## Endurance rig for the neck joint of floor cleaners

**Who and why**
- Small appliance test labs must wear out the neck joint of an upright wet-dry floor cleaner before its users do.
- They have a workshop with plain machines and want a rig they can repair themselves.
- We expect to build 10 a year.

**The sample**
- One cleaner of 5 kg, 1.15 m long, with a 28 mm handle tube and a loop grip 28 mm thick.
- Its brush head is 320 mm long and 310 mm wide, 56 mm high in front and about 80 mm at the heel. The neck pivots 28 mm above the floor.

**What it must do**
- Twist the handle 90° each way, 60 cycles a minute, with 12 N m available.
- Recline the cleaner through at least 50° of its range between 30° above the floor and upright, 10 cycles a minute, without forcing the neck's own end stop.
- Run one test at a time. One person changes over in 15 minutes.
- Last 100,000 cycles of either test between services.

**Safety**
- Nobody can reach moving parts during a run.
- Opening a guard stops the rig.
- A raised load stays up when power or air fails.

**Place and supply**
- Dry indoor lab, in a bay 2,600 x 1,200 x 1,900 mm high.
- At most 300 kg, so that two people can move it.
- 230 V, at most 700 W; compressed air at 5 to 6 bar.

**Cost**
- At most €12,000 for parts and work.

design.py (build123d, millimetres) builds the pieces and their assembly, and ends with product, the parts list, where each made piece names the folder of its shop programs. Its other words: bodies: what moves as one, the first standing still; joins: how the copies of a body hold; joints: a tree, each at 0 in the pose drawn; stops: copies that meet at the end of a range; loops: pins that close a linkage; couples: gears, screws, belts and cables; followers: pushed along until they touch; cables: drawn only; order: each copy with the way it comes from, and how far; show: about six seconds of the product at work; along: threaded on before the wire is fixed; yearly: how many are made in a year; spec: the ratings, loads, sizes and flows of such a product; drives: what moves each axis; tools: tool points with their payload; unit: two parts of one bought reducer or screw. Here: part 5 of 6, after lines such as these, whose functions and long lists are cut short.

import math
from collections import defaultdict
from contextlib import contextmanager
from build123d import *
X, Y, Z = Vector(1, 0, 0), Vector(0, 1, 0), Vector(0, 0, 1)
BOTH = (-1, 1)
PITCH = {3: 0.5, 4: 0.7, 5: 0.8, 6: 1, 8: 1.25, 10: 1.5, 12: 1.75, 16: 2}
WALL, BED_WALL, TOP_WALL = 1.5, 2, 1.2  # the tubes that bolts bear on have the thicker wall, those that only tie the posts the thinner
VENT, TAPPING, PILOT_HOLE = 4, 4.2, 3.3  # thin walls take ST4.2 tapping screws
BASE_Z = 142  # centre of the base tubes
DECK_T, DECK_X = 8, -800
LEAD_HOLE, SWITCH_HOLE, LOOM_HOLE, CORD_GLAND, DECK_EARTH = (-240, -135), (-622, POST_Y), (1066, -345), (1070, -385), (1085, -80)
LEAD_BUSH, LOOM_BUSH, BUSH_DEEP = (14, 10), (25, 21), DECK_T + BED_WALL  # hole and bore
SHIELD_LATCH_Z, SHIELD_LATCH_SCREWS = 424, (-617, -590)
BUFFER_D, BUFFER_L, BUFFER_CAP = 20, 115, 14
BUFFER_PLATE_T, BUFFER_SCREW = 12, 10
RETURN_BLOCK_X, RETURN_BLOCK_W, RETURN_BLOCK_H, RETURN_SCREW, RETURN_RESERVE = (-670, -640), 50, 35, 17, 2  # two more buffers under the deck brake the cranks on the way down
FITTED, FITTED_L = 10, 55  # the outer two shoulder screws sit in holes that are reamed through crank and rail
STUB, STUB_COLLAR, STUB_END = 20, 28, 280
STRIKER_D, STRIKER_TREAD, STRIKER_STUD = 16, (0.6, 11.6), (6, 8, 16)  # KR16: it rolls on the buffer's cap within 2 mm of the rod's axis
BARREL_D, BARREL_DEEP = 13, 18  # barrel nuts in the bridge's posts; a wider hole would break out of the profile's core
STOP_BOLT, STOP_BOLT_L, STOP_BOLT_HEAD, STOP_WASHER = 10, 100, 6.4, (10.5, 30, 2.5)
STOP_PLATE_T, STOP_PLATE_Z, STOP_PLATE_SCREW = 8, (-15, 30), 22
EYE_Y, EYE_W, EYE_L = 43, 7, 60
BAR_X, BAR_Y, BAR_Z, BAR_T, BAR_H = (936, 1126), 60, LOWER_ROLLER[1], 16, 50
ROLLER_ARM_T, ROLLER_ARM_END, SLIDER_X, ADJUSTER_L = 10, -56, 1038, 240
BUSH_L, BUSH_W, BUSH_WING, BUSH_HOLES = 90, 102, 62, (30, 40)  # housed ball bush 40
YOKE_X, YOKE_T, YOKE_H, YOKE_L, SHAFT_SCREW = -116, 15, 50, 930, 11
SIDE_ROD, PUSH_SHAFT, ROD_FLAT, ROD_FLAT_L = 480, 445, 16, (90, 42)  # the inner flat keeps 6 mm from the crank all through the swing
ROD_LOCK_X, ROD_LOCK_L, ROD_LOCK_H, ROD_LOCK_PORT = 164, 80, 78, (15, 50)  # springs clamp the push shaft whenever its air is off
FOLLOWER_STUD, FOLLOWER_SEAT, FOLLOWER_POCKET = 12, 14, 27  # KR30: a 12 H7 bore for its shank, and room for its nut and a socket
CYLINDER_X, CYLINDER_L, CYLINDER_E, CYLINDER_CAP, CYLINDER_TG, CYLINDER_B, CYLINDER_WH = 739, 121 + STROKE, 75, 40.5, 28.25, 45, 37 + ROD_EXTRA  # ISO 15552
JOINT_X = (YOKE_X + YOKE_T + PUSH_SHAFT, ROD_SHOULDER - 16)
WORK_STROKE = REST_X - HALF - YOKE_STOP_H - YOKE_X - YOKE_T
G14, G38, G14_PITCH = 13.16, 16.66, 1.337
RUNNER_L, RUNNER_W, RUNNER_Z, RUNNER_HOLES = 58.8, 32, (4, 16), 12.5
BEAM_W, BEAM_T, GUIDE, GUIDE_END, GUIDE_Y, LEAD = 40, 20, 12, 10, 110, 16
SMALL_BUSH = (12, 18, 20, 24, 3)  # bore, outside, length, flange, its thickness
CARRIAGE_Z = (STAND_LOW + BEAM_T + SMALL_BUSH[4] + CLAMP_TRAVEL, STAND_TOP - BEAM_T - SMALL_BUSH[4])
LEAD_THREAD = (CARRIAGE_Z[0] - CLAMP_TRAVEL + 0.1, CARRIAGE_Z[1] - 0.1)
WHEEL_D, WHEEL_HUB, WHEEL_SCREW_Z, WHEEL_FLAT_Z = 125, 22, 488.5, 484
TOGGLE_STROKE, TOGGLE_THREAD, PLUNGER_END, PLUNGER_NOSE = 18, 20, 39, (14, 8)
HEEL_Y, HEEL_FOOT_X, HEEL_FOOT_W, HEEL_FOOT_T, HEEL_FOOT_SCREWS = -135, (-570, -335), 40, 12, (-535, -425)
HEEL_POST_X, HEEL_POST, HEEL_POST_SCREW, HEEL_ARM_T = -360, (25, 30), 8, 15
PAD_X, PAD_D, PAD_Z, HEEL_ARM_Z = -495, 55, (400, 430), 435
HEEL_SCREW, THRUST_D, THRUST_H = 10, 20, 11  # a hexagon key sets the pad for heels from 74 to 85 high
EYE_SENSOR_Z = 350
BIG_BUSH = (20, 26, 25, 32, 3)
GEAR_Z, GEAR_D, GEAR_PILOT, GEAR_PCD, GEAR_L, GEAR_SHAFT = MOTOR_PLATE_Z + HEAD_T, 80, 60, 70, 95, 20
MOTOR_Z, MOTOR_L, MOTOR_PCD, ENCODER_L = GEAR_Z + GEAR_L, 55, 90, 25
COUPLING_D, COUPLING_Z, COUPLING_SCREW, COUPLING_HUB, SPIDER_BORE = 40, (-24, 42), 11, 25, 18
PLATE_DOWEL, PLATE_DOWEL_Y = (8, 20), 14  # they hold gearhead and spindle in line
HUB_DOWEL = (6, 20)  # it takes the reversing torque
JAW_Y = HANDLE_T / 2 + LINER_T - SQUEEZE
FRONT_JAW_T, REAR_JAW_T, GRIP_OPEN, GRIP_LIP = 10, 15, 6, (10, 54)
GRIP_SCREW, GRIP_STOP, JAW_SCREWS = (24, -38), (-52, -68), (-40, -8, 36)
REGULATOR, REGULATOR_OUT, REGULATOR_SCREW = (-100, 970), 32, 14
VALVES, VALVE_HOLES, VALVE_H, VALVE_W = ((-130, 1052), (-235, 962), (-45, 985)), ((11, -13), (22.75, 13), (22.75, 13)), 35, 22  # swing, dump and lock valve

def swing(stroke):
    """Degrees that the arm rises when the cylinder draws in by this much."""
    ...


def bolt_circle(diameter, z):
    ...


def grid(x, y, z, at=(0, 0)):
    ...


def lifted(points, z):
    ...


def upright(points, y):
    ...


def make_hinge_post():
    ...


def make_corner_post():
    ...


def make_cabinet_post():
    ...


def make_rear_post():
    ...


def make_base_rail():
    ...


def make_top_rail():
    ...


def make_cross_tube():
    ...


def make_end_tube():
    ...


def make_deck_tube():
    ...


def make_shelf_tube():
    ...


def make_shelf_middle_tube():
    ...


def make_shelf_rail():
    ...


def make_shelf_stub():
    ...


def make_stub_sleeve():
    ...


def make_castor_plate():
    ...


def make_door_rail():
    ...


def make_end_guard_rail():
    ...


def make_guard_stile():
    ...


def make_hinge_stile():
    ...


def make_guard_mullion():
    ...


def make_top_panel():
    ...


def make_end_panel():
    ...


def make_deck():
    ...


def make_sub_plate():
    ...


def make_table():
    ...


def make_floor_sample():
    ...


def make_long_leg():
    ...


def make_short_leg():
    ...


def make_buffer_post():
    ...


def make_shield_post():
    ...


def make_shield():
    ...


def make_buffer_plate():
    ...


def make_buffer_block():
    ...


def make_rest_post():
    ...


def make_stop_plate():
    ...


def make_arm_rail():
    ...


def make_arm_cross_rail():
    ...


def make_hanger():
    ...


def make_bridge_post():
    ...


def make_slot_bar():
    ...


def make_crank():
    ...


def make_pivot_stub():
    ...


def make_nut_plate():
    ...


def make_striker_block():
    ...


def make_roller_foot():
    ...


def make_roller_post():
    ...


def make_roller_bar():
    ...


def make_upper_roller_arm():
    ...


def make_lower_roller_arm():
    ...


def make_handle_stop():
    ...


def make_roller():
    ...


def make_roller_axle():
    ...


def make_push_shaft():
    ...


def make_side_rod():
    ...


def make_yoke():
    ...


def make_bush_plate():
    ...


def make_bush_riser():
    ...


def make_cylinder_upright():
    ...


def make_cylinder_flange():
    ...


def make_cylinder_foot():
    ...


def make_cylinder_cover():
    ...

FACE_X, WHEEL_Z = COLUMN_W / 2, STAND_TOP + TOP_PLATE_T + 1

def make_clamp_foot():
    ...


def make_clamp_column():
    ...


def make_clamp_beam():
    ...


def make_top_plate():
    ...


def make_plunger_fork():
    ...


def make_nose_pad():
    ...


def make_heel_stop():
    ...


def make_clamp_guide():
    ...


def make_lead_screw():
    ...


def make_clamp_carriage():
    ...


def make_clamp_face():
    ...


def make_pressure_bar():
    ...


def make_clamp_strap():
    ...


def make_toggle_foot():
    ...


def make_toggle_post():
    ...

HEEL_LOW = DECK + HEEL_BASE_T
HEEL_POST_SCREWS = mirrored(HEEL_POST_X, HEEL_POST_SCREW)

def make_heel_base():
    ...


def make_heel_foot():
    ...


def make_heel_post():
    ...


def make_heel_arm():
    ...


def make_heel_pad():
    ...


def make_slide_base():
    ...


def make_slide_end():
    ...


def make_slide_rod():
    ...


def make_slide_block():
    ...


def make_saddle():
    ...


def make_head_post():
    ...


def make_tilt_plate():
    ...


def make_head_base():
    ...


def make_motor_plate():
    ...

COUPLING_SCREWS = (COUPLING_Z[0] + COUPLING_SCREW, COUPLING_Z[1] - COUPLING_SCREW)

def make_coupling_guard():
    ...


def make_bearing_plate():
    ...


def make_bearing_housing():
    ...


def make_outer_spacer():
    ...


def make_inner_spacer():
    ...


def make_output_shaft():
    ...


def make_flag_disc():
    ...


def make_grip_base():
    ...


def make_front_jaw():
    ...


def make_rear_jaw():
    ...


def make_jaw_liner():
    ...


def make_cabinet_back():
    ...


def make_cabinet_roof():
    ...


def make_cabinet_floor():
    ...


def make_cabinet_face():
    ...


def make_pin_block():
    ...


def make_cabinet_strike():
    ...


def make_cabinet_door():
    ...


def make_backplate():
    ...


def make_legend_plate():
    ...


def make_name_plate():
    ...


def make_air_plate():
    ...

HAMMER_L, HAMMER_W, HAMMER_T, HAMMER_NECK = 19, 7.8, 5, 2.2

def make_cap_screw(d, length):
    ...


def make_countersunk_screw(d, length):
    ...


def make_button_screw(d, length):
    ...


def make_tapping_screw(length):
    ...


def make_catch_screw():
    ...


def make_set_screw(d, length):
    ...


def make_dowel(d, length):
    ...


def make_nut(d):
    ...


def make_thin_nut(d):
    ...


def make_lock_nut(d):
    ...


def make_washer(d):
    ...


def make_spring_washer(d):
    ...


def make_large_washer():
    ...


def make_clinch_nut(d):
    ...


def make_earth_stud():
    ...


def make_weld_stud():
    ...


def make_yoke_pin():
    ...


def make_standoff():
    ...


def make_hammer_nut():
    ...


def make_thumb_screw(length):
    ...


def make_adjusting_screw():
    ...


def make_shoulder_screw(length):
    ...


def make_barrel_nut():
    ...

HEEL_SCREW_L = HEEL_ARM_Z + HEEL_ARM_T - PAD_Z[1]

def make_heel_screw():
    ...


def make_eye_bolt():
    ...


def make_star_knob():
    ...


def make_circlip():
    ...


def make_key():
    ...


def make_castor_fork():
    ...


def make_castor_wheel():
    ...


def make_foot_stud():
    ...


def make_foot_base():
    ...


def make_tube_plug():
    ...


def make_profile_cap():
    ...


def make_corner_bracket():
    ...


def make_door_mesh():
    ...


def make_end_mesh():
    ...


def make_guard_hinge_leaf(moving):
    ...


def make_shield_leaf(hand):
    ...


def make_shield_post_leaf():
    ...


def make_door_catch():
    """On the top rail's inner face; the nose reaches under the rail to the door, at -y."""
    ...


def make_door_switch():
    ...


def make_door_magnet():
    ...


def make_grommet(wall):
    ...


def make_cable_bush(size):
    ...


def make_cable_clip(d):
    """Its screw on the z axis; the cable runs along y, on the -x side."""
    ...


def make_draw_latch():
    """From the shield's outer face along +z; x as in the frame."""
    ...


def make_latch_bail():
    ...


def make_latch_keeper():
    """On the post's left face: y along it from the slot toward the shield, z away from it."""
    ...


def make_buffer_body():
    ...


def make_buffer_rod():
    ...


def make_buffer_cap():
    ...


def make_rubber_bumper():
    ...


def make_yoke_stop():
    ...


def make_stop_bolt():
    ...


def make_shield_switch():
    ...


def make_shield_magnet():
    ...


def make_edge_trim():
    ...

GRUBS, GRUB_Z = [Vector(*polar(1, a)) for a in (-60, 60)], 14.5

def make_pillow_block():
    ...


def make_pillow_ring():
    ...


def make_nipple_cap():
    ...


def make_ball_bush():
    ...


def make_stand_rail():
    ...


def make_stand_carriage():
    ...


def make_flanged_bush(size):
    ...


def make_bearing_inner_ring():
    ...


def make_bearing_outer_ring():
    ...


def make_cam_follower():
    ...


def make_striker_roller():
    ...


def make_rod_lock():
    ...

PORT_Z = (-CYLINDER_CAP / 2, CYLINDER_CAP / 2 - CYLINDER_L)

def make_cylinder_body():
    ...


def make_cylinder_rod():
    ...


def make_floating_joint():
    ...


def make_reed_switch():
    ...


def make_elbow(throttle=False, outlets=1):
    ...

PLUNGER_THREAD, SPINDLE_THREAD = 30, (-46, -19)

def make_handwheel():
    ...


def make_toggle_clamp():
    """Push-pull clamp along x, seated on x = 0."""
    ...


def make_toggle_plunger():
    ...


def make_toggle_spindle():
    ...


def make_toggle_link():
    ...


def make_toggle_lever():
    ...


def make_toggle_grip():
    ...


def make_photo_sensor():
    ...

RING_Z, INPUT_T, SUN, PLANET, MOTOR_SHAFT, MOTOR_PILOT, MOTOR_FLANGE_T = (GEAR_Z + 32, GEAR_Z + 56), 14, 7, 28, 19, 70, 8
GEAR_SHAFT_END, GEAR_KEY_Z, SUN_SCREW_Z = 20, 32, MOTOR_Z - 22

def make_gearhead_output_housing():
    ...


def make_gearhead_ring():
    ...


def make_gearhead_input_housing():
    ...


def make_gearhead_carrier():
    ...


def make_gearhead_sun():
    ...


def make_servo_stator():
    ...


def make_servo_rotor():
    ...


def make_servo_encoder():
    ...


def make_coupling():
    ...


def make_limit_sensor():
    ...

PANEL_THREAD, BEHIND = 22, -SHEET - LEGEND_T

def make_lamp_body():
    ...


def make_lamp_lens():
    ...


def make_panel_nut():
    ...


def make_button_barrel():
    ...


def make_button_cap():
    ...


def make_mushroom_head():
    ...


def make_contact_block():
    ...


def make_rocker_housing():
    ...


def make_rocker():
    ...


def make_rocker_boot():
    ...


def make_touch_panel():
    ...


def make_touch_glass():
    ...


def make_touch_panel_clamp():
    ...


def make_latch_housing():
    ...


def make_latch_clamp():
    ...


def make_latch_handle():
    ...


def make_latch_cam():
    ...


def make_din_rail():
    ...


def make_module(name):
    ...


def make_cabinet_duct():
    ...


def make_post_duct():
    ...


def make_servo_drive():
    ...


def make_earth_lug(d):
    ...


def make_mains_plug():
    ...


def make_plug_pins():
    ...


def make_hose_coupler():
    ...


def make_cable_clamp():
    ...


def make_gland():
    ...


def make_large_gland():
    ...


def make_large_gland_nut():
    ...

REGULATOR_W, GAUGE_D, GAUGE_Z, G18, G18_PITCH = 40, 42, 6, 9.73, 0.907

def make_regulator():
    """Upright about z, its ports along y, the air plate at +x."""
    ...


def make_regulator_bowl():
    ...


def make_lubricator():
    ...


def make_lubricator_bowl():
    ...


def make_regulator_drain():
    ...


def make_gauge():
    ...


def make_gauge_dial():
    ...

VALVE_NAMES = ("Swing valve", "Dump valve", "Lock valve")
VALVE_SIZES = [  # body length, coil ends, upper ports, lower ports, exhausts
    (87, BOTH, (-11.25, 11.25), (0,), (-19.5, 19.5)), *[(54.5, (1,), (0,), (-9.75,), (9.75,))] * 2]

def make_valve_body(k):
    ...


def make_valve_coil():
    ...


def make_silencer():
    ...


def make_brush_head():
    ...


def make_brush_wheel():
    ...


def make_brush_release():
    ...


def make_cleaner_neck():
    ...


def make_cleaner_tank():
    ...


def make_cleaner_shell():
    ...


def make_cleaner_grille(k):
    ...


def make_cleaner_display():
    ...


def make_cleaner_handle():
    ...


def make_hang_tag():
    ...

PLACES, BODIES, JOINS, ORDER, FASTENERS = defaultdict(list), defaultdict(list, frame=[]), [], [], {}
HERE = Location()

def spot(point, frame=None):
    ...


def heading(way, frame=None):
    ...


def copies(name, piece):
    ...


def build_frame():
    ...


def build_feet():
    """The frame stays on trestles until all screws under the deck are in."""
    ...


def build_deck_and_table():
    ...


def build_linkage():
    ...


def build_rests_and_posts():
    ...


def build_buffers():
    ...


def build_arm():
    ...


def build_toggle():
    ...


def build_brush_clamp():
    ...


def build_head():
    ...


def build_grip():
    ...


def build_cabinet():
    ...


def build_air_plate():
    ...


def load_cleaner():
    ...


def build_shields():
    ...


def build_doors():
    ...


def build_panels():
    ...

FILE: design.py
for stage in (build_frame, build_deck_and_table, build_linkage, build_rests_and_posts, build_feet, build_arm, build_buffers, build_toggle, build_brush_clamp, build_head,
              build_cabinet, build_air_plate, load_cleaner, build_grip, build_shields, build_doors, build_panels):
    stage()


if __name__ == "__main__":
    assembly = Compound(children=[
        *copies("Base rail", make_base_rail()),  # Base rail
        *copies("Hinge post", make_hinge_post()),  # Hinge post
        *copies("Corner post", make_corner_post()),  # Corner post
        *copies("Top rail", make_top_rail()),  # Top rail
        *copies("End tube", make_end_tube()),  # End tube
        *copies("Deck tube", make_deck_tube()),  # Deck tube
        *copies("Cabinet post", make_cabinet_post()),  # Cabinet post
        *copies("Rear post", make_rear_post()),  # Rear post
        *copies("Cross tube", make_cross_tube()),  # Cross tube
        *copies("Shelf tube", make_shelf_tube()),  # Shelf tube
        *copies("Shelf stub", make_shelf_stub()),  # Shelf stub
        *copies("Shelf rail", make_shelf_rail()),  # Shelf rail
        *copies("Shelf middle tube", make_shelf_middle_tube()),  # Shelf middle tube
        *copies("Weld stud", make_weld_stud()),  # Weld stud
        *copies("Castor plate", make_castor_plate()),  # Castor plate
        *copies("End guard rail", make_end_guard_rail()),  # End guard rail
        *copies("Guard stile", make_guard_stile()),  # Guard stile
        *copies("Guard mullion", make_guard_mullion()),  # Guard mullion
        *copies("End mesh", make_end_mesh()),  # End mesh
        *copies("Castor fork", make_castor_fork()),  # Castor fork
        *copies("Castor wheel", make_castor_wheel()),  # Castor wheel
        *copies("Foot stud", make_foot_stud()),  # Foot stud
        *copies("Foot base", make_foot_base()),  # Foot base
        *copies("Thin nut M12", make_thin_nut(12)),  # Thin nut M12
        *copies("Tube plug", make_tube_plug()),  # Tube plug
        *copies("Deck", make_deck()),  # Deck
        *copies("Deck screw", make_tapping_screw(19)),  # Deck screw
        *copies("Buffer block", make_buffer_block()),  # Buffer block
        *copies("Long leg", make_long_leg()),  # Long leg
        *copies("Short leg", make_short_leg()),  # Short leg
        *copies("Heel base", make_heel_base()),  # Heel base
        *copies("Heel foot", make_heel_foot()),  # Heel foot
        *copies("Heel post", make_heel_post()),  # Heel post
        *copies("Photo sensor", make_photo_sensor()),  # Photo sensor
        *copies("Thin nut M12x1", make_thin_nut(12)),  # Thin nut M12x1
        *copies("Washer M6", make_washer(6)),  # Washer M6
        *copies("Sub-plate", make_sub_plate()),  # Sub-plate
        *copies("Table", make_table()),  # Table
        *copies("Floor sample", make_floor_sample()),  # Floor sample
        *copies("Heel stop", make_heel_stop()),  # Heel stop
        *copies("Cylinder body", make_cylinder_body()),  # Cylinder body
        *copies("Cylinder rod", make_cylinder_rod()),  # Cylinder rod
        *copies("Cylinder flange", make_cylinder_flange()),  # Cylinder flange
        *copies("Throttle elbow", make_elbow(throttle=True)),  # Throttle elbow
        *copies("Reed switch", make_reed_switch()),  # Reed switch
        *copies("Cylinder upright", make_cylinder_upright()),  # Cylinder upright
        *copies("Cylinder foot", make_cylinder_foot()),  # Cylinder foot
        *copies("Thin nut M16x1.5", make_thin_nut(16)),  # Thin nut M16x1.5
        *copies("Floating joint", make_floating_joint()),  # Floating joint
        *copies("Bush riser", make_bush_riser()),  # Bush riser
        *copies("Ball bush", make_ball_bush()),  # Ball bush
        *copies("Rod lock", make_rod_lock()),  # Rod lock
        *copies("Push shaft", make_push_shaft()),  # Push shaft
        *copies("Yoke", make_yoke()),  # Yoke
        *copies("Bush plate", make_bush_plate()),  # Bush plate
        *copies("Side rod", make_side_rod()),  # Side rod
        *copies("Yoke pin", make_yoke_pin()),  # Yoke pin
        *copies("Cylinder cover", make_cylinder_cover()),  # Cylinder cover
        *copies("Edge trim", make_edge_trim()),  # Edge trim
        *copies("Rest post", make_rest_post()),  # Rest post
        *copies("Hammer nut", make_hammer_nut()),  # Hammer nut
        *copies("Corner bracket", make_corner_bracket()),  # Corner bracket
        *copies("Rubber bumper", make_rubber_bumper()),  # Rubber bumper
        *copies("Yoke stop", make_yoke_stop()),  # Yoke stop
        *copies("Stop bolt", make_stop_bolt()),  # Stop bolt
        *copies("Stop plate", make_stop_plate()),  # Stop plate
        *copies("Large washer", make_large_washer()),  # Large washer
        *copies("Nut M10", make_nut(10)),  # Nut M10
        *copies("Nut M6", make_nut(6)),  # Nut M6
        *copies("Profile cap", make_profile_cap()),  # Profile cap
        *copies("Shield post", make_shield_post()),  # Shield post
        *copies("Buffer post", make_buffer_post()),  # Buffer post
        *copies("Arm cross rail", make_arm_cross_rail()),  # Arm cross rail
        *copies("Hanger", make_hanger()),  # Hanger
        *copies("Arm rail", make_arm_rail()),  # Arm rail
        *copies("Bridge post", make_bridge_post()),  # Bridge post
        *copies("Slot bar", make_slot_bar()),  # Slot bar
        *copies("Barrel nut", make_barrel_nut()),  # Barrel nut
        *copies("Roller foot", make_roller_foot()),  # Roller foot
        *copies("Roller post", make_roller_post()),  # Roller post
        *copies("Roller bar", make_roller_bar()),  # Roller bar
        *copies("Upper roller arm", make_upper_roller_arm()),  # Upper roller arm
        *copies("Lower roller arm", make_lower_roller_arm()),  # Lower roller arm
        *copies("Lock nut M8", make_lock_nut(8)),  # Lock nut M8
        *copies("Adjusting screw", make_adjusting_screw()),  # Adjusting screw
        *copies("Roller axle", make_roller_axle()),  # Roller axle
        *copies("Roller", make_roller()),  # Roller
        *copies("Eye bolt", make_eye_bolt()),  # Eye bolt
        *copies("Handle stop", make_handle_stop()),  # Handle stop
        *copies("Crank", make_crank()),  # Crank
        *copies("Pivot stub", make_pivot_stub()),  # Pivot stub
        *copies("Fitted screw", make_shoulder_screw(FITTED_L)),  # Fitted screw
        *copies("Nut plate", make_nut_plate()),  # Nut plate
        *copies("Striker block", make_striker_block()),  # Striker block
        *copies("Striker roller", make_striker_roller()),  # Striker roller
        *copies("Pillow block", make_pillow_block()),  # Pillow block
        *copies("Pillow block ring", make_pillow_ring()),  # Pillow block ring
        *copies("Nipple cap", make_nipple_cap()),  # Nipple cap
        *copies("Washer M10", make_washer(10)),  # Washer M10
        *copies("Lock nut M10", make_lock_nut(10)),  # Lock nut M10
        *copies("Cam follower", make_cam_follower()),  # Cam follower
        *copies("Washer M12", make_washer(12)),  # Washer M12
        *copies("Thin nut M12x1.5", make_thin_nut(12)),  # Thin nut M12x1.5
        *copies("Buffer plate", make_buffer_plate()),  # Buffer plate
        *copies("Buffer body", make_buffer_body()),  # Buffer body
        *copies("Buffer rod", make_buffer_rod()),  # Buffer rod
        *copies("Buffer cap", make_buffer_cap()),  # Buffer cap
        *copies("Buffer nut", make_thin_nut(20)),  # Buffer nut
        *copies("Stand rail", make_stand_rail()),  # Stand rail
        *copies("Stand carriage", make_stand_carriage()),  # Stand carriage
        *copies("Clamp beam", make_clamp_beam()),  # Clamp beam
        *copies("Nose pad", make_nose_pad()),  # Nose pad
        *copies("Small bush", make_flanged_bush(SMALL_BUSH)),  # Small bush
        *copies("Clamp guide", make_clamp_guide()),  # Clamp guide
        *copies("Lead screw", make_lead_screw()),  # Lead screw
        *copies("Clamp carriage", make_clamp_carriage()),  # Clamp carriage
        *copies("Clamp face", make_clamp_face()),  # Clamp face
        *copies("Pressure bar", make_pressure_bar()),  # Pressure bar
        *copies("Clamp strap", make_clamp_strap()),  # Clamp strap
        *copies("Clamp foot", make_clamp_foot()),  # Clamp foot
        *copies("Clamp column", make_clamp_column()),  # Clamp column
        *copies("Top plate", make_top_plate()),  # Top plate
        *copies("Handwheel", make_handwheel()),  # Handwheel
        *copies("Toggle foot", make_toggle_foot()),  # Toggle foot
        *copies("Toggle post", make_toggle_post()),  # Toggle post
        *copies("Toggle grip", make_toggle_grip()),  # Toggle grip
        *copies("Toggle clamp", make_toggle_clamp()),  # Toggle clamp
        *copies("Toggle lever", make_toggle_lever()),  # Toggle lever
        *copies("Toggle link", make_toggle_link()),  # Toggle link
        *copies("Toggle plunger", make_toggle_plunger()),  # Toggle plunger
        *copies("Toggle spindle", make_toggle_spindle()),  # Toggle spindle
        *copies("Thin nut M6", make_thin_nut(6)),  # Thin nut M6
        *copies("Plunger fork", make_plunger_fork()),  # Plunger fork
        *copies("Stub sleeve", make_stub_sleeve()),  # Stub sleeve
        *copies("Slide base", make_slide_base()),  # Slide base
        *copies("Slide end", make_slide_end()),  # Slide end
        *copies("Slide rod", make_slide_rod()),  # Slide rod
        *copies("Slide block", make_slide_block()),  # Slide block
        *copies("Large bush", make_flanged_bush(BIG_BUSH)),  # Large bush
        *copies("Star knob", make_star_knob()),  # Star knob
        *copies("Saddle", make_saddle()),  # Saddle
        *copies("Head post", make_head_post()),  # Head post
        *copies("Head base", make_head_base()),  # Head base
        *copies("Plate dowel", make_dowel(*PLATE_DOWEL)),  # Plate dowel
        *copies("Tilt plate", make_tilt_plate()),  # Tilt plate
        *copies("Bearing plate", make_bearing_plate()),  # Bearing plate
        *copies("Bearing housing", make_bearing_housing()),  # Bearing housing
        *copies("Bearing outer ring", make_bearing_outer_ring()),  # Bearing outer ring
        *copies("Bearing inner ring", make_bearing_inner_ring()),  # Bearing inner ring
        *copies("Outer spacer", make_outer_spacer()),  # Outer spacer
        *copies("Inner spacer", make_inner_spacer()),  # Inner spacer
        *copies("Output shaft", make_output_shaft()),  # Output shaft
        *copies("Circlip", make_circlip()),  # Circlip
        *copies("Flag disc", make_flag_disc()),  # Flag disc
        *copies("Key", make_key()),  # Key
        *copies("Coupling", make_coupling()),  # Coupling
        *copies("Limit sensor", make_limit_sensor()),  # Limit sensor
        *copies("Motor plate", make_motor_plate()),  # Motor plate
        *copies("Coupling guard", make_coupling_guard()),  # Coupling guard
        *copies("Earth lug", make_earth_lug(4)),  # Earth lug
        *copies("Frame lug", make_earth_lug(5)),  # Frame lug
        *copies("Spring washer M4", make_spring_washer(4)),  # Spring washer M4
        *copies("Spring washer M5", make_spring_washer(5)),  # Spring washer M5
        *copies("Lock nut M5", make_lock_nut(5)),  # Lock nut M5
        *copies("Lead bush", make_cable_bush(LEAD_BUSH)),  # Lead bush
        *copies("Loom bush", make_cable_bush(LOOM_BUSH)),  # Loom bush
        *copies("Base grommet", make_grommet(BED_WALL)),  # Base grommet
        *copies("Top grommet", make_grommet(TOP_WALL)),  # Top grommet
        *copies("Cable clip 5", make_cable_clip(5)),  # Cable clip 5
        *copies("Cable clip 8", make_cable_clip(8)),  # Cable clip 8
        *copies("Cable clip 10", make_cable_clip(10)),  # Cable clip 10
        *copies("Gearhead sun", make_gearhead_sun()),  # Gearhead sun
        *copies("Gearhead output housing", make_gearhead_output_housing()),  # Gearhead output housing
        *copies("Gearhead ring", make_gearhead_ring()),  # Gearhead ring
        *copies("Gearhead input housing", make_gearhead_input_housing()),  # Gearhead input housing
        *copies("Gearhead carrier", make_gearhead_carrier()),  # Gearhead carrier
        *copies("Servo rotor", make_servo_rotor()),  # Servo rotor
        *copies("Servo stator", make_servo_stator()),  # Servo stator
        *copies("Servo encoder", make_servo_encoder()),  # Servo encoder
        *copies("Shoulder screw", make_shoulder_screw(16)),  # Shoulder screw
        *copies("Washer M8", make_washer(8)),  # Washer M8
        *copies("Cabinet back", make_cabinet_back()),  # Cabinet back
        *copies("Standoff", make_standoff()),  # Standoff
        *copies("Cabinet floor", make_cabinet_floor()),  # Cabinet floor
        *copies("Clinch nut M6", make_clinch_nut(6)),  # Clinch nut M6
        *copies("Earth stud", make_earth_stud()),  # Earth stud
        *copies("Nut M4", make_nut(4)),  # Nut M4
        *copies("Cabinet roof", make_cabinet_roof()),  # Cabinet roof
        *copies("Cabinet strike", make_cabinet_strike()),  # Cabinet strike
        *copies("Pin block", make_pin_block()),  # Pin block
        *copies("Cabinet face", make_cabinet_face()),  # Cabinet face
        *copies("Cable gland", make_gland()),  # Cable gland
        *copies("Gland nut", make_thin_nut(16)),  # Gland nut
        *copies("Large gland", make_large_gland()),  # Large gland
        *copies("Large gland nut", make_large_gland_nut()),  # Large gland nut
        *copies("Backplate", make_backplate()),  # Backplate
        *copies("Clinch nut M4", make_clinch_nut(4)),  # Clinch nut M4
        *copies("DIN rail", make_din_rail()),  # DIN rail
        *copies("Cabinet duct", make_cabinet_duct()),  # Cabinet duct
        *copies("Servo drive", make_servo_drive()),  # Servo drive
        *copies("Circuit breaker", make_module("Circuit breaker")),  # Circuit breaker
        *copies("Power supply", make_module("Power supply")),  # Power supply
        *copies("Contactor", make_module("Contactor")),  # Contactor
        *copies("Safety relay", make_module("Safety relay")),  # Safety relay
        *copies("PLC", make_module("PLC")),  # PLC
        *copies("Terminal blocks", make_module("Terminal blocks")),  # Terminal blocks
        *copies("Latch cam", make_latch_cam()),  # Latch cam
        *copies("Cabinet door", make_cabinet_door()),  # Cabinet door
        *copies("Blue legend plate", make_legend_plate()),  # Blue legend plate
        *copies("Lamp body", make_lamp_body()),  # Lamp body
        *copies("Yellow lens", make_lamp_lens()),  # Yellow lens
        *copies("Lamp nut", make_panel_nut()),  # Lamp nut
        *copies("Green lens", make_lamp_lens()),  # Green lens
        *copies("Start barrel", make_button_barrel()),  # Start barrel
        *copies("Start button", make_button_cap()),  # Start button
        *copies("Start contacts", make_contact_block()),  # Start contacts
        *copies("Stop barrel", make_button_barrel()),  # Stop barrel
        *copies("Stop button", make_button_cap()),  # Stop button
        *copies("Stop contacts", make_contact_block()),  # Stop contacts
        *copies("Red legend plate", make_legend_plate()),  # Red legend plate
        *copies("Emergency stop barrel", make_button_barrel()),  # Emergency stop barrel
        *copies("Emergency stop button", make_mushroom_head()),  # Emergency stop button
        *copies("Emergency stop contacts", make_contact_block()),  # Emergency stop contacts
        *copies("Name plate", make_name_plate()),  # Name plate
        *copies("Rocker housing", make_rocker_housing()),  # Rocker housing
        *copies("Rocker", make_rocker()),  # Rocker
        *copies("Rocker boot", make_rocker_boot()),  # Rocker boot
        *copies("Touch panel glass", make_touch_glass()),  # Touch panel glass
        *copies("Touch panel", make_touch_panel()),  # Touch panel
        *copies("Touch panel clamp", make_touch_panel_clamp()),  # Touch panel clamp
        *copies("Latch housing", make_latch_housing()),  # Latch housing
        *copies("Latch handle", make_latch_handle()),  # Latch handle
        *copies("Latch clamp", make_latch_clamp()),  # Latch clamp
        *copies("Cable clamp", make_cable_clamp()),  # Cable clamp
        *copies("Door pin", make_dowel(5, 20)),  # Door pin
        *copies("Air plate", make_air_plate()),  # Air plate
        *copies("Swing valve", make_valve_body(0)),  # Swing valve
        *copies("Swing valve coil", make_valve_coil()),  # Swing valve coil
        *copies("Elbow", make_elbow()),  # Elbow
        *copies("Twin elbow", make_elbow(outlets=2)),  # Twin elbow
        *copies("Silencer", make_silencer()),  # Silencer
        *copies("Dump valve", make_valve_body(1)),  # Dump valve
        *copies("Dump valve coil", make_valve_coil()),  # Dump valve coil
        *copies("Lock valve", make_valve_body(2)),  # Lock valve
        *copies("Lock valve coil", make_valve_coil()),  # Lock valve coil
        *copies("Regulator", make_regulator()),  # Regulator
        *copies("Lubricator", make_lubricator()),  # Lubricator
        *copies("Lubricator bowl", make_lubricator_bowl()),  # Lubricator bowl
        *copies("Regulator bowl", make_regulator_bowl()),  # Regulator bowl
        *copies("Regulator drain", make_regulator_drain()),  # Regulator drain
        *copies("Gauge dial", make_gauge_dial()),  # Gauge dial
        *copies("Gauge", make_gauge()),  # Gauge
        *copies("Nut M5", make_nut(5)),  # Nut M5
        *copies("Post duct", make_post_duct()),  # Post duct
        *copies("Mains plug", make_mains_plug()),  # Mains plug
        *copies("Plug pins", make_plug_pins()),  # Plug pins
        *copies("Hose coupler", make_hose_coupler()),  # Hose coupler
        *copies("Brush head", make_brush_head()),  # Brush head
        *copies("Brush release", make_brush_release()),  # Brush release
        *copies("Brush wheel", make_brush_wheel()),  # Brush wheel
        *copies("Cleaner neck", make_cleaner_neck()),  # Cleaner neck
        *copies("Cleaner tank", make_cleaner_tank()),  # Cleaner tank
        *copies("Cleaner shell", make_cleaner_shell()),  # Cleaner shell
        *copies("Cleaner upper grille", make_cleaner_grille(0)),  # Cleaner upper grille
        *copies("Cleaner lower grille", make_cleaner_grille(1)),  # Cleaner lower grille
        *copies("Cleaner display", make_cleaner_display()),  # Cleaner display
        *copies("Cleaner handle", make_cleaner_handle()),  # Cleaner handle
        *copies("Hang tag", make_hang_tag()),  # Hang tag
        *copies("Heel arm", make_heel_arm()),  # Heel arm
        *copies("Heel screw", make_heel_screw()),  # Heel screw
        *copies("Heel pad", make_heel_pad()),  # Heel pad
        *copies("Hub dowel", make_dowel(*HUB_DOWEL)),  # Hub dowel
        *copies("Grip base", make_grip_base()),  # Grip base
        *copies("Rear jaw", make_rear_jaw()),  # Rear jaw
        *copies("Jaw liner", make_jaw_liner()),  # Jaw liner
        *copies("Front jaw", make_front_jaw()),  # Front jaw
        *copies("Grip screw", make_thumb_screw(60)),  # Grip screw
        *copies("Lock nut M6", make_lock_nut(6)),  # Lock nut M6
        *copies("Grip dowel", make_dowel(8, 75)),  # Grip dowel
        *copies("Thumb screw", make_thumb_screw(30)),  # Thumb screw
        *copies("Latch keeper", make_latch_keeper()),  # Latch keeper
        *copies("Shield", make_shield()),  # Shield
        *copies("Shield switch", make_shield_switch()),  # Shield switch
        *copies("Shield magnet", make_shield_magnet()),  # Shield magnet
        *copies("Front shield leaf", make_shield_leaf(-1)),  # Front shield leaf
        *copies("Shield post leaf", make_shield_post_leaf()),  # Shield post leaf
        *copies("Draw latch", make_draw_latch()),  # Draw latch
        *copies("Latch bail", make_latch_bail()),  # Latch bail
        *copies("Rear shield leaf", make_shield_leaf(1)),  # Rear shield leaf
        *copies("Door catch", make_door_catch()),  # Door catch
        *copies("Door switch", make_door_switch()),  # Door switch
        *copies("Door magnet", make_door_magnet()),  # Door magnet
        *copies("Catch screw", make_catch_screw()),  # Catch screw
        *copies("Door rail", make_door_rail()),  # Door rail
        *copies("Hinge stile", make_hinge_stile()),  # Hinge stile
        *copies("Door mesh", make_door_mesh()),  # Door mesh
        *copies("Top panel", make_top_panel()),  # Top panel
        *copies("End panel", make_end_panel()),  # End panel
        *copies("Door leaf", make_guard_hinge_leaf(True)),  # Door leaf
        *copies("Post leaf", make_guard_hinge_leaf(False)),  # Post leaf
        *copies("Hinge screw", make_tapping_screw(13)),  # Hinge screw
        *copies("Button screw M4x6", make_button_screw(4, 6)),  # Button screw M4x6
        *copies("Button screw M4x8", make_button_screw(4, 8)),  # Button screw M4x8
        *copies("Button screw M4x12", make_button_screw(4, 12)),  # Button screw M4x12
        *copies("Button screw M5x10", make_button_screw(5, 10)),  # Button screw M5x10
        *copies("Button screw M5x16", make_button_screw(5, 16)),  # Button screw M5x16
        *copies("Button screw M6x12", make_button_screw(6, 12)),  # Button screw M6x12
        *copies("Button screw M6x16", make_button_screw(6, 16)),  # Button screw M6x16
        *copies("Button screw M8x30", make_button_screw(8, 30)),  # Button screw M8x30
        *copies("Button screw M8x50", make_button_screw(8, 50)),  # Button screw M8x50
        *copies("Button screw M8x55", make_button_screw(8, 55)),  # Button screw M8x55
        *copies("Cap screw M3x12", make_cap_screw(3, 12)),  # Cap screw M3x12
        *copies("Cap screw M3x20", make_cap_screw(3, 20)),  # Cap screw M3x20
        *copies("Cap screw M4x20", make_cap_screw(4, 20)),  # Cap screw M4x20
        *copies("Cap screw M4x35", make_cap_screw(4, 35)),  # Cap screw M4x35
        *copies("Cap screw M4x40", make_cap_screw(4, 40)),  # Cap screw M4x40
        *copies("Cap screw M5x12", make_cap_screw(5, 12)),  # Cap screw M5x12
        *copies("Cap screw M5x20", make_cap_screw(5, 20)),  # Cap screw M5x20
        *copies("Cap screw M5x25", make_cap_screw(5, 25)),  # Cap screw M5x25
        *copies("Cap screw M5x50", make_cap_screw(5, 50)),  # Cap screw M5x50
        *copies("Cap screw M6x10", make_cap_screw(6, 10)),  # Cap screw M6x10
        *copies("Cap screw M6x12", make_cap_screw(6, 12)),  # Cap screw M6x12
        *copies("Cap screw M6x14", make_cap_screw(6, 14)),  # Cap screw M6x14
        *copies("Cap screw M6x16", make_cap_screw(6, 16)),  # Cap screw M6x16
        *copies("Cap screw M6x18", make_cap_screw(6, 18)),  # Cap screw M6x18
        *copies("Cap screw M6x20", make_cap_screw(6, 20)),  # Cap screw M6x20
        *copies("Cap screw M6x22", make_cap_screw(6, 22)),  # Cap screw M6x22
        *copies("Cap screw M6x25", make_cap_screw(6, 25)),  # Cap screw M6x25
        *copies("Cap screw M6x40", make_cap_screw(6, 40)),  # Cap screw M6x40
        *copies("Cap screw M6x45", make_cap_screw(6, 45)),  # Cap screw M6x45
        *copies("Cap screw M8x10", make_cap_screw(8, 10)),  # Cap screw M8x10
        *copies("Cap screw M8x16", make_cap_screw(8, 16)),  # Cap screw M8x16
        *copies("Cap screw M8x20", make_cap_screw(8, 20)),  # Cap screw M8x20
        *copies("Cap screw M8x25", make_cap_screw(8, 25)),  # Cap screw M8x25
        *copies("Cap screw M8x30", make_cap_screw(8, 30)),  # Cap screw M8x30
        *copies("Cap screw M8x70", make_cap_screw(8, 70)),  # Cap screw M8x70
        *copies("Cap screw M8x90", make_cap_screw(8, 90)),  # Cap screw M8x90
        *copies("Cap screw M10x50", make_cap_screw(10, 50)),  # Cap screw M10x50
        *copies("Countersunk screw M4x12", make_countersunk_screw(4, 12)),  # Countersunk screw M4x12
        *copies("Countersunk screw M6x20", make_countersunk_screw(6, 20)),  # Countersunk screw M6x20
        *copies("Countersunk screw M6x25", make_countersunk_screw(6, 25)),  # Countersunk screw M6x25
        *copies("Countersunk screw M6x40", make_countersunk_screw(6, 40)),  # Countersunk screw M6x40
        *copies("Countersunk screw M8x25", make_countersunk_screw(8, 25)),  # Countersunk screw M8x25
        *copies("Countersunk screw M8x30", make_countersunk_screw(8, 30)),  # Countersunk screw M8x30
        *copies("Set screw M4x6", make_set_screw(4, 6)),  # Set screw M4x6
        *copies("Set screw M5x8", make_set_screw(5, 8)),  # Set screw M5x8
        *copies("Set screw M5x10", make_set_screw(5, 10)),  # Set screw M5x10
        *copies("Set screw M5x12", make_set_screw(5, 12)),  # Set screw M5x12
        *copies("Set screw M5x20", make_set_screw(5, 20)),  # Set screw M5x20
        *copies("Set screw M6x6", make_set_screw(6, 6)),  # Set screw M6x6
        *copies("Set screw M6x10", make_set_screw(6, 10)),  # Set screw M6x10
        *copies("Set screw M6x12", make_set_screw(6, 12)),  # Set screw M6x12
    ])


def made(material, finish, *names, **more):
    return {name: {"folder": name.lower().replace(" ", "_").replace("-", "_"), "material": material, "finish": finish, **more} for name in names}


def thread(male, d, start, end, pitch=None):
    return {"male": male, "d": d, "pitch": pitch or PITCH[d], "from": list(start), "to": list(end)}


def tapped(d, way, points, depth, pitch=None):
    return [thread(False, d, p, Vector(p) + way * depth, pitch) for p in points]


def stud(d, start, end, pitch=None):
    return [thread(True, d, (0, 0, start), (0, 0, end), pitch)]


def bought(title, *parts, **more):
    """Parts of one unit, each as name, material, finish, grams and, if it has any, threads."""
    return {name: {"bought": title, "material": material, "finish": finish, "grams": grams, **({"threads": threads[0]} if threads else {}), **more}
            for name, material, finish, grams, *threads in parts}


def valve_body(k):
    length, _, upper, lower, exhausts = VALVE_SIZES[k]
    ports = [t for d, pitch, s, row in ((G14, G14_PITCH, 1, upper), (G14, G14_PITCH, -1, lower), (G18, G18_PITCH, -1, exhausts))
             for t in tapped(d, Y * -s, [(x, s * VALVE_H / 2, VALVE_W / 2) for x in row], 10, pitch)]
    return VALVE_NAMES[k], "aluminium", "aluminium", 1.55 * length, ports


def hinge(name, on_body, moves, at, axis, frame=HERE, **more):
    return {"name": name, "type": "hinge", "on": on_body, "moves": moves, "at": spot(at, frame), "axis": heading(axis, frame), **more}


def slide(*args, **more):
    return {**hinge(*args, **more), "type": "slide"}


STEEL, ALUMINIUM, EXTRUSION, SHAFT_STEEL, GROUND_BAR = "mild steel S235", "aluminium 6061-T6", "aluminium 6063-T6", "steel C45", "hardened shaft steel"
WHITE, ANODISED, BLACK, ZINC, POLYURETHANE = "#eeeeec paint", "anodised aluminium", "black plastic", "zinc steel", "#c9bf4e plastic"
ORIGIN = (0, 0, 0)
SWING = round(swing(WORK_STROKE), 1)
CLEANER_NAME = "upright wet-dry floor cleaner under test"

PIECES = {
    **made(STEEL, WHITE, "Hinge post", "Corner post", "Cabinet post", "Rear post", "Base rail", "Top rail", "Cross tube", "End tube", "Deck tube", "Shelf tube", "Shelf middle tube",
           "Shelf rail", "Shelf stub", "Castor plate", "Door rail", "End guard rail", "Guard stile", "Hinge stile", "Guard mullion", "Pin block", "Cabinet strike"),
    **made("steel DC01", WHITE, "Cabinet back", "Cabinet roof", "Cabinet floor", "Cabinet face", "Cabinet door"),
    **made("galvanised steel DX51D", ZINC, "Backplate"),
    **made(ALUMINIUM, "#55565a paint", "Deck", threads=tapped(16, Z, [(*CORD_GLAND, 0)], DECK_T, 1.5)),
    **made(ALUMINIUM, "#55565a paint", "Sub-plate"),
    **made("phenolic laminate", "#c8641e plastic", "Table", "Air plate"),
    **made("PVC", "#3a3a38 plastic", "Floor sample"),
    **made("PC", "clear", "Shield", "Coupling guard", "Top panel", "End panel"),
    **made(EXTRUSION, ANODISED, "Long leg", "Short leg", "Buffer post", "Shield post", "Rest post", "Arm rail", "Arm cross rail", "Hanger", "Bridge post"),
    **made(ALUMINIUM, ANODISED, "Roller foot", "Roller post", "Roller bar", "Upper roller arm", "Bush plate", "Bush riser", "Cylinder upright", "Cylinder flange", "Cylinder foot",
           "Clamp foot", "Clamp column", "Clamp beam", "Clamp face", "Clamp strap", "Top plate", "Plunger fork", "Toggle foot", "Toggle post", "Heel stop", "Heel base", "Heel foot", "Heel arm", "Striker block",
           "Slide base", "Slide end", "Slide block", "Saddle", "Head post", "Tilt plate", "Head base", "Motor plate", "Bearing plate", "Bearing housing", "Outer spacer", "Grip base", "Front jaw"),
    **made(ALUMINIUM, ANODISED, "Buffer plate", threads=tapped(BUFFER_D, Z, [(0, 0, -BUFFER_PLATE_T / 2)], BUFFER_PLATE_T, 1.5)),
    **made(ALUMINIUM, ANODISED, "Buffer block", threads=tapped(BUFFER_D, X, [(RETURN_BLOCK_X[0], 0, BASE_Z)], RETURN_BLOCK_X[1] - RETURN_BLOCK_X[0], 1.5)),
    **made(ALUMINIUM, ANODISED, "Heel post", threads=tapped(12, X, [(HEEL_POST_X - HEEL_POST[0] / 2, 0, EYE_SENSOR_Z)], HEEL_POST[0], 1)
           + tapped(6, Z, lifted(HEEL_POST_SCREWS, HEEL_LOW + HEEL_FOOT_T), 16) + tapped(6, -Z, lifted(HEEL_POST_SCREWS, HEEL_ARM_Z), 14)),
    **made(ALUMINIUM, ANODISED, "Rear jaw", threads=tapped(6, Y, upright([GRIP_SCREW], JAW_Y), REAR_JAW_T)),
    **made(ALUMINIUM, ANODISED, "Lower roller arm", threads=tapped(8, X, [(SLIDER_X, BAR_Y, BAR_Z)], ROLLER_ARM_T)),
    **made(GROUND_BAR, "bright steel", "Push shaft", threads=tapped(16, -Z, [(0, 0, PUSH_SHAFT)], 26, 1.5) + tapped(8, Z, [(s * SHAFT_SCREW, 0, 0) for s in BOTH], 19)),

    **made(ALUMINIUM, ANODISED, "Clamp carriage", threads=tapped(LEAD, Z, [(0, 0, CARRIAGE_Z[0])], CARRIAGE_Z[1] - CARRIAGE_Z[0])),
    **made(SHAFT_STEEL, ZINC, "Crank"),
    **made("structural steel S355", ZINC, "Pivot stub"),
    **made(STEEL, ZINC, "Nut plate"),
    **made(STEEL, ZINC, "Stop plate", threads=tapped(STOP_BOLT, -X, [ORIGIN], STOP_PLATE_T)),
    **made("alloy steel 42CrMo4", ZINC, "Yoke"),  # bar as sold, hardened and tempered
    **made(STEEL, "blackened steel", "Flag disc", "Slot bar", "Stub sleeve"),
    **made(SHAFT_STEEL, "bright steel", "Roller axle", "Inner spacer", "Output shaft"),
    **made(SHAFT_STEEL, "blackened steel", "Lead screw", threads=stud(LEAD, *LEAD_THREAD)),
    **made(GROUND_BAR, "bright steel", "Side rod", "Slide rod", "Clamp guide"),
    **made("stainless steel 304", "stainless steel", "Cylinder cover"),
    **made("acetal (POM)", "white plastic", "Roller", "Handle stop"),
    **made("TPU", POLYURETHANE, "Pressure bar", "Nose pad", "Heel pad", "Jaw liner"),  # cast polyurethane of 80 Shore A
    **made("acrylic", "#1b3a9c plastic", "Name plate"),
    **made("acrylic", "#1b3a9c plastic", "Blue legend plate", folder="legend_plate"),
    **made("acrylic", "#c0281e plastic", "Red legend plate", folder="legend_plate"),

    **{name: {"bought": standard} for name, standard in FASTENERS.items()},
    **{name: {"bought": standard} for name, standard in (
        ("Nut M4", "ISO4032 M4"), ("Nut M5", "ISO4032 M5"), ("Nut M6", "ISO4032 M6"), ("Lock nut M10", "ISO7040 M10"), ("Washer M6", "ISO7089 M6"), ("Thin nut M12", "ISO4035 M12"), ("Thin nut M12x1", "ISO4035 M12x1"),
        ("Thin nut M12x1.5", "ISO4035 M12x1.5"), ("Thin nut M16x1.5", "ISO4035 M16x1.5"), ("Gland nut", "ISO4035 M16x1.5"), ("Lock nut M6", "ISO7040 M6"), ("Lock nut M8", "ISO7040 M8"), ("Washer M8", "ISO7089 M8"), ("Washer M10", "ISO7089 M10"),
        ("Nut M10", "ISO4032 M10"), ("Thin nut M6", "ISO4035 M6"), ("Lock nut M5", "ISO7040 M5"), ("Washer M12", "ISO7089 M12"),
        ("Catch screw", "TAPPING 4.2x13"), ("Grip dowel", "ISO2338 8x75"), ("Door pin", "ISO2338 5x20"), ("Hub dowel", "ISO2338 6x20"), ("Plate dowel", "ISO2338 8x20"),
        ("Clinch nut M4", "CLINCH M4"), ("Clinch nut M6", "CLINCH M6"), ("Earth stud", "STUD M4x8"), ("Standoff", "STANDOFF M5x10"), ("Cable gland", "GLAND M16"),
        ("Bearing inner ring", "BEARING 6005"), ("Bearing outer ring", "BEARING 6005"))},
    "Buffer nut": {"bought": "ISO4035 M20x1.5", "finish": "blackened steel"},
    **bought("countersunk tapping screw ST4.2 x 13, hexagon socket", ("Hinge screw", "case-hardened steel", ZINC, 1.2, stud(TAPPING, -13, -2.4, -1.4))),
    **bought("countersunk tapping screw ST4.2 x 19, hexagon socket", ("Deck screw", "case-hardened steel", ZINC, 1.8, stud(TAPPING, -19, -2.4, -1.4))),
    **bought("hammer nut for profile 40, slot 8, M6, steel", ("Hammer nut", "mild steel", ZINC, 4.6, tapped(6, -Z, [(0, 0, HAMMER_NECK)], HAMMER_NECK + HAMMER_T))),
    **bought("barrel nut M8, 13 x 40, for slot profile 40", ("Barrel nut", "mild steel", "brass", 36, tapped(8, X, [(-BARREL_D / 2, 0, 0)], BARREL_D))),
    **bought("cast corner bracket 40 x 40 for slot profile", ("Corner bracket", "aluminium A380", "aluminium", 45)),
    **bought("end cap for slot profile 40 x 40, push-in peg", ("Profile cap", "PA6", BLACK, 7)),
    **bought("ribbed plug for tube 40 x 40 x 1.5", ("Tube plug", "polyethylene", "white plastic", 9)),
    **bought("swivel castor with a 75 mm polyurethane wheel, plate 77 x 67", ("Castor fork", "steel", ZINC, 347), ("Castor wheel", "PA6", "grey plastic", 87)),  # it swivels and rolls once the feet are screwed up
    **bought("levelling foot, stud M12 x 100, pad 80", ("Foot stud", "steel", ZINC, 110, stud(12, 0, 100)), ("Foot base", "PA6", BLACK, 23)),
    **bought("diamond steel mesh 53 x 3, cut to 822 x 390", ("Door mesh", "mild steel", WHITE, 900)),
    **bought("diamond steel mesh 53 x 3, cut to 876 x 390", ("End mesh", "mild steel", WHITE, 960)),
    **bought("steel butt hinge 60 x 60, opening to 110 degrees", ("Door leaf", "stainless steel", "stainless steel", 38), ("Post leaf", "stainless steel", "stainless steel", 46)),
    **bought("steel butt hinge 100 x 74", *[(name, "stainless steel", "stainless steel", 85) for name in ("Front shield leaf", "Rear shield leaf", "Shield post leaf")]),
    **bought("magnetic door catch 4 kg", ("Door catch", "ABS", "#e4dfc8 plastic", 22)),
    **bought("coded magnetic safety switch 36 x 26 x 13, two contacts, 24 V, assured gap 5", ("Door switch", "PBT", "#e4dfc8 plastic", 22)),
    **bought("coded magnet for a safety switch, with 20 mm spacer", ("Door magnet", "PBT", "#e4dfc8 plastic", 36)),
    **bought("quick-fit rubber grommet 16 x 12, for a wall of 2 mm", ("Base grommet", "rubber", "black rubber", 1.2), flexible=True),
    **bought("quick-fit rubber grommet 16 x 12, for a wall of 1.2 mm", ("Top grommet", "rubber", "#dcdcda plastic", 1.1), flexible=True),
    **bought("push-in cable bush for a 14 mm hole, bore 10, 10 long", ("Lead bush", "rubber", "black rubber", 1.4)),
    **bought("push-in cable bush for a 25 mm hole, bore 21, 10 long", ("Loom bush", "rubber", "black rubber", 2.6)),
    **{name: entry for d, grams in ((5, 0.6), (8, 0.75), (10, 0.85))
       for name, entry in bought(f"nylon P-clip {d} mm, 10 wide, M4, black", (f"Cable clip {d}", "PA6", BLACK, grams), flexible=True).items()},
    **bought("coded magnetic safety switch, two contacts, 24 V, with self-adhesive magnet", ("Shield switch", "PBT", "#e4dfc8 plastic", 30), ("Shield magnet", "PBT", "#e4dfc8 plastic", 15)),
    **bought("draw latch with wire bail and keeper", ("Draw latch", "steel", "#e4dfc8 paint", 60, tapped(4, Z, [(x, 0, 0) for x in SHIELD_LATCH_SCREWS], 9)),
             ("Latch bail", "steel", ZINC, 10), ("Latch keeper", "steel", "#e4dfc8 paint", 30)),
    **bought("hydraulic shock absorber M20 x 1.5, stroke 30, 45 J", ("Buffer body", "steel", "blackened steel", 200, stud(BUFFER_D, 6 - BUFFER_L, 0, 1.5)), ("Buffer rod", "steel", "chrome", 10),
             ("Buffer cap", "PA6", "#f06a28 plastic", 4)),
    **bought("rubber bump stop 20 x 15 with M6 stud", ("Rubber bumper", "rubber", "black rubber", 14, stud(6, -14, 0))),
    **bought("stop bolt M10 x 100, 10.9, with a polyurethane pad of 90 Shore A", ("Stop bolt", "alloy steel", ZINC, 62, stud(STOP_BOLT, -STOP_BOLT_L, 0)), ("Yoke stop", "TPU", "black rubber", 1.4)),
    **bought("large or penny washer ISO7093 M10, 30 x 2.5, zinc steel", ("Large washer", "mild steel", ZINC, 12.17)),
    **bought("clip-on edge trim for 1.2 mm sheet, cut to 50", ("Edge trim", "PVC", BLACK, 2)),
    **bought("profile rail and carriage miniature 15, long, 180 long, 6.37 kN", ("Stand rail", "bearing steel", "ground steel", 191),
             ("Stand carriage", "bearing steel", "ground steel", 92, tapped(3, -Z, grid(RUNNER_HOLES, RUNNER_HOLES, RUNNER_Z[1]), 4))),
    **bought("pillow block bearing, UCP204 pattern, bore 20", ("Pillow block", "cast iron", "#a8aaa8 paint", 588),
             ("Pillow block ring", "bearing steel 100Cr6", "bright steel", 72, [t for way in GRUBS for t in tapped(6, way, [Z * GRUB_Z + way * STUB / 2], 4)])),
    **bought("grease nipple cap", ("Nipple cap", "PE", "#f06a28 plastic", 1)),
    **bought("linear ball bush in a block, SC40 pattern", ("Ball bush", "aluminium", "aluminium", 1590)),
    **bought("flanged sintered bush 12 x 18 x 20, flange 24 x 3", ("Small bush", "sintered bronze", "bronze", 23)),
    **bought("flanged sintered bush 20 x 26 x 25, flange 32 x 3", ("Large bush", "sintered bronze", "bronze", 41)),
    **bought("cam follower KR30, needle bearing, stud M12 x 1.5", ("Cam follower", "bearing steel 100Cr6", "bright steel", 88, stud(FOLLOWER_STUD, -25, -12, 1.5))),  # its outer ring rolls on the stud
    **bought("cam follower KR16, needle bearing, stud M6, 3.1 kN", ("Striker roller", "bearing steel 100Cr6", "bright steel", 19, stud(6, -STRIKER_STUD[2], -STRIKER_STUD[1]))),  # its outer ring rolls on the stud
    **bought("rod lock for a 40 mm shaft, spring-applied, opens at 4 bar, with quick exhaust, holds 3 kN", ("Rod lock", "aluminium", "#45484e paint", 1700,
             tapped(G14, Y, [(ROD_LOCK_PORT[0], -BUSH_W / 2, ROD_LOCK_PORT[1])], 10, G14_PITCH))),
    **bought("pull dowel ISO 8735 8 x 50, m6, hardened", ("Yoke pin", "bearing steel 100Cr6", "bright steel", 18)),
    **bought("ISO 15552 air cylinder 63 x 250, rod 25 longer, magnetic piston, cushioned, 1870 N at 6 bar",
             ("Cylinder body", "aluminium", ANODISED, 2180, tapped(8, -Z, grid(CYLINDER_TG, CYLINDER_TG, 0), 16) + tapped(8, Z, grid(CYLINDER_TG, CYLINDER_TG, -CYLINDER_L), 16)
              + tapped(G38, -Y, [(0, CYLINDER_E / 2, z) for z in PORT_Z], 10, G14_PITCH)),
             ("Cylinder rod", "chromed steel C45", "chrome", 1100, stud(16, CYLINDER_WH, CYLINDER_WH + 32, 1.5))),
    **bought("floating joint M16 x 1.5 for air cylinders", ("Floating joint", "steel", "blackened steel", 380, stud(16, -22, 14, 1.5) + tapped(16, -Z, [(0, 0, JOINT_X[1] - JOINT_X[0])], 20, 1.5))),
    **bought("clip-in reed switch for cylinder slots, 24 V 100 mA", ("Reed switch", "PBT", BLACK, 5)),
    **bought("push-in elbow G1/4, 8 mm tube, swivelling, 10 bar", ("Elbow", "PBT", BLACK, 22, stud(G14, -7, 0, G14_PITCH))),
    **bought("push-in elbow G1/4 with two outlets, 8 mm tube, swivelling, 10 bar", ("Twin elbow", "PBT", BLACK, 34, stud(G14, -7, 0, G14_PITCH))),
    **bought("throttle elbow G3/8, metering both ways, 8 mm tube, 10 bar", ("Throttle elbow", "PBT", BLACK, 55, stud(G38, -7, 0, G14_PITCH))),
    **bought("sintered silencer G1/8", ("Silencer", "sintered bronze", "bronze", 8, stud(G18, -6, 0, G18_PITCH))),
    **bought("solenoid spool valve 5/3, G1/4, 24 V DC, middle open to exhaust", ("Swing valve coil", "PA6", BLACK, 95), valve_body(0)),
    **bought("solenoid soft-start and dump valve 3/2, G1/4, 24 V DC, venting at rest", ("Dump valve coil", "PA6", BLACK, 95), valve_body(1)),
    **bought("solenoid spool valve 3/2, G1/4, 24 V DC, venting at rest", ("Lock valve coil", "PA6", BLACK, 95), valve_body(2)),
    **bought("filter-regulator with lubricator G1/4, 0.5 to 8.5 bar",
             ("Regulator", "aluminium", "#d8d6c8 paint", 210, tapped(4, -X, [(REGULATOR_OUT, s * REGULATOR_SCREW, 0) for s in BOTH], 10)
              + tapped(G14, -Y, [(0, REGULATOR_W / 2, 0)], 10, G14_PITCH) + tapped(G14, Y, [(0, -REGULATOR_W / 2, 0)], 10, G14_PITCH)
              + tapped(30, Z, [(0, 0, -28)], 8, 1.5) + tapped(G18, X, [(-REGULATOR_W / 2, 0, GAUGE_Z)], 8, G18_PITCH)),
             ("Lubricator", "aluminium", "#d8d6c8 paint", 150, tapped(G14, Y, [(0, -REGULATOR_W / 2, 0)], 10, G14_PITCH) + tapped(30, Z, [(0, 0, -28)], 8, 1.5)
              + [thread(True, G14, (0, REGULATOR_W / 2, 0), (0, REGULATOR_W / 2 + 8, 0), G14_PITCH)]),
             ("Lubricator bowl", "PC", "clear", 14, stud(30, -28, -20, 1.5)),
             ("Regulator bowl", "PC", "clear", 14, stud(30, -28, -20, 1.5)), ("Regulator drain", "POM", "#d8c820 plastic", 4)),
    **bought("pressure gauge 42, back entry G1/8, 10 bar", ("Gauge", "ABS", BLACK, 50, stud(G18, -7, 0, G18_PITCH)), ("Gauge dial", "aluminium", "white paint", 3)),
    **bought("eye bolt DIN 444 M6 x 60, 8.8", ("Eye bolt", "steel", ZINC, 17, stud(6, -EYE_L, -10))),
    **bought("knurled adjusting screw M8 x 240, knob 30", ("Adjusting screw", "stainless steel 303", "stainless steel", 150, stud(8, -ADJUSTER_L, 0))),
    **bought("knurled thumb screw M6 x 60, with collar, head 24 x 15", ("Grip screw", "stainless steel 303", "stainless steel", 38, stud(6, -60, 0))),
    **bought("knurled thumb screw M6 x 30, with collar, head 24 x 15", ("Thumb screw", "stainless steel 303", "stainless steel", 31.5, stud(6, -30, 0))),
    **bought("star knob 32, M6x20 stud, DIN 6336", ("Star knob", "PA6", BLACK, 16, stud(6, -20, 0))),
    **bought("shoulder screw 10 x 16, M8, ISO 7379, 12.9", ("Shoulder screw", "alloy steel 12.9", ZINC, 24, stud(8, -13, -2.8))),
    **bought("shoulder screw 10 x 55, M8, ISO 7379, 12.9", ("Fitted screw", "alloy steel 12.9", ZINC, 48.2, stud(8, -13, -2.8))),
    **bought("socket grub screw M10 with swivelling thrust pad 20, DIN 6311 pattern", ("Heel screw", "steel", "blackened steel", 32, stud(HEEL_SCREW, 0, HEEL_SCREW_L))),
    **bought("shaft circlip DIN 471 25 x 1.2, groove 23.9 x 1.3", ("Circlip", "spring steel", "blackened steel", 1.8), flexible=True),
    **bought("parallel key DIN6885 A 6 x 6 x 20, steel C45", ("Key", "steel C45", "bright steel", 5.3)),
    **bought("disc handwheel 125 with handle, bore 12", ("Handwheel", "bakelite", BLACK, 260, tapped(5, -X, [(17, 0, WHEEL_SCREW_Z - WHEEL_Z)], 11))),
    **bought("push-pull toggle clamp, panel mount M16 x 1.5, 1.4 kN", ("Toggle clamp", "steel", ZINC, 120, [thread(True, 16, ORIGIN, (TOGGLE_THREAD, 0, 0), 1.5)]),
             ("Toggle plunger", "steel", "bright steel", 70, tapped(6, -X, [(PLUNGER_END, 0, 0)], PLUNGER_THREAD)),
             ("Toggle link", "steel", ZINC, 70), ("Toggle lever", "steel", ZINC, 130), ("Toggle grip", "PVC", "#b01018 plastic", 25)),
    **bought("pressure spindle M6 for a toggle clamp, steel pad 14", ("Toggle spindle", "steel", "blackened steel", 20, stud(6, *SPINDLE_THREAD))),
    **bought("diffuse photo sensor M12, 24 V, PNP", ("Photo sensor", "brass", "nickel", 25, stud(12, -42, 8, 1))),
    **bought("inductive block sensor, 4 mm, 24 V, PNP", ("Limit sensor", "PBT", BLACK, 15)),
    **bought("AC servo motor 400 W, 220 V, 1.27 N m, 3000 rpm, 17-bit encoder, flange 80",
             ("Servo stator", "aluminium", "aluminium", 1150), ("Servo rotor", "steel", "bright steel", 450), ("Servo encoder", "PA6", BLACK, 150)),
    **bought("planetary gearbox 80, ratio 10, 40 N m", ("Gearhead output housing", "aluminium", "aluminium", 420, tapped(6, Z, bolt_circle(GEAR_PCD, GEAR_Z), 12)),
             ("Gearhead ring", "alloy steel", "#b89c78 paint", 360), ("Gearhead input housing", "aluminium", "aluminium", 400, tapped(5, -Z, bolt_circle(MOTOR_PCD, MOTOR_Z), INPUT_T)),
             ("Gearhead carrier", "alloy steel", "bright steel", 680), ("Gearhead sun", "alloy steel", "bright steel", 160, tapped(5, Y, [(0, MOTOR_SHAFT / 2, SUN_SCREW_Z)], 8.3))),
    **bought("flexible jaw coupling 40 x 66, bores 20 with keyways, 40 N m peak", ("Coupling", "aluminium", "#26282e paint", 150, tapped(5, Y, [(0, -COUPLING_D / 2, z) for z in COUPLING_SCREWS], 10))),  # two hubs and a spider
    **bought("signal lamp 22 mm, LED, 24 V AC/DC, screw terminals", ("Lamp body", "PA6", BLACK, 14, stud(PANEL_THREAD, -27, 0, 1.5)), ("Yellow lens", "PC", "#f0a010 plastic", 4),
             ("Green lens", "PC", "#30a860 plastic", 4), ("Lamp nut", "PA6", BLACK, 2, tapped(PANEL_THREAD, -Z, [(0, 0, BEHIND)], 5, 1.5))),
    **{name: entry for button, title, colour in (("Start", "panel push button for a 22 mm hole, 2 NO, 24 V", "#2c8c68"), ("Stop", "panel push button for a 22 mm hole, 1 NC, 24 V", "#e02828"),
                                                 ("Emergency stop", "emergency stop mushroom button 40 for a 22 mm hole, 2 NC, 24 V", "#e02828"))
       for name, entry in bought(title, (button + " barrel", "PA6", "chrome", 13, stud(PANEL_THREAD, -22, 0, 1.5)), (button + " button", "PC", colour + " plastic", 5),
                                 (button + " contacts", "PA6", "grey plastic", 25, tapped(PANEL_THREAD, -Z, [(0, 0, BEHIND)], 19, 1.5))).items()},
    **bought("illuminated mains rocker switch, 2-pole, 16 A, 230 V", ("Rocker housing", "PA66", BLACK, 11), ("Rocker", "PC", "#e02828 plastic", 4)),
    **bought("insulating boot for a rocker's tabs", ("Rocker boot", "silicone", "black rubber", 3)),
    **bought("touch panel 4.3 inch, 24 V 4 W, RS-485", ("Touch panel", "ABS", "#45484e plastic", 230), ("Touch panel glass", "glass", "#7c848c plastic", 15)),
    **bought("mounting clip for the touch panel", ("Touch panel clamp", "steel", ZINC, 40)),
    **bought("flush cabinet latch, quarter turn", ("Latch housing", "zinc", "#d8d8d8 paint", 120), ("Latch handle", "zinc", "#d8d8d8 paint", 50), ("Latch clamp", "steel", ZINC, 25),
             ("Latch cam", "steel", ZINC, 22)),
    **bought("self-adhesive flat cable clamp, 42 wide", ("Cable clamp", "PA66", "grey plastic", 4)),
    **bought("DIN rail 35 x 7.5 x 250", ("DIN rail", "steel", ZINC, 85)),
    **bought("slotted wiring duct 25 x 40 x 250", ("Cabinet duct", "PVC", "grey plastic", 45)),
    **bought("slotted wiring duct 40 x 40 x 850 with lid, self-adhesive", ("Post duct", "PVC", "#dcdcda plastic", 230)),
    **bought("residual current circuit breaker C10, 30 mA, 2-pole, 230 V", ("Circuit breaker", "PA6", "white plastic", 220)),
    **bought("DIN rail power supply 230 V to 24 V, 100 W", ("Power supply", "PC", "grey plastic", 420)),
    **bought("contactor 9 A, coil 24 V, with mirror contact", ("Contactor", "PA6", "grey plastic", 330)),
    **bought("safety relay 24 V, two channels, monitored manual reset, 3 NO and 1 NC", ("Safety relay", "PA6", "#e8c820 plastic", 300)),
    **bought("PLC 24 V, 16 inputs, 12 transistor outputs in groups with their own supply, pulse output", ("PLC", "ABS", "#45484e plastic", 450)),
    **bought("terminal blocks 2.5 mm2, 42 ways with bridges, five of them earth, one with a 4 A fuse", ("Terminal blocks", "PA6", "grey plastic", 380)),
    **bought("servo drive 400 W, 230 V, 2.8 A, 8.5 A peak, with separate control supply and dynamic brake", ("Servo drive", "PC", BLACK, 900)),
    **bought("ring terminal M4 for the earth wire", ("Earth lug", "copper", "tin", 2)),
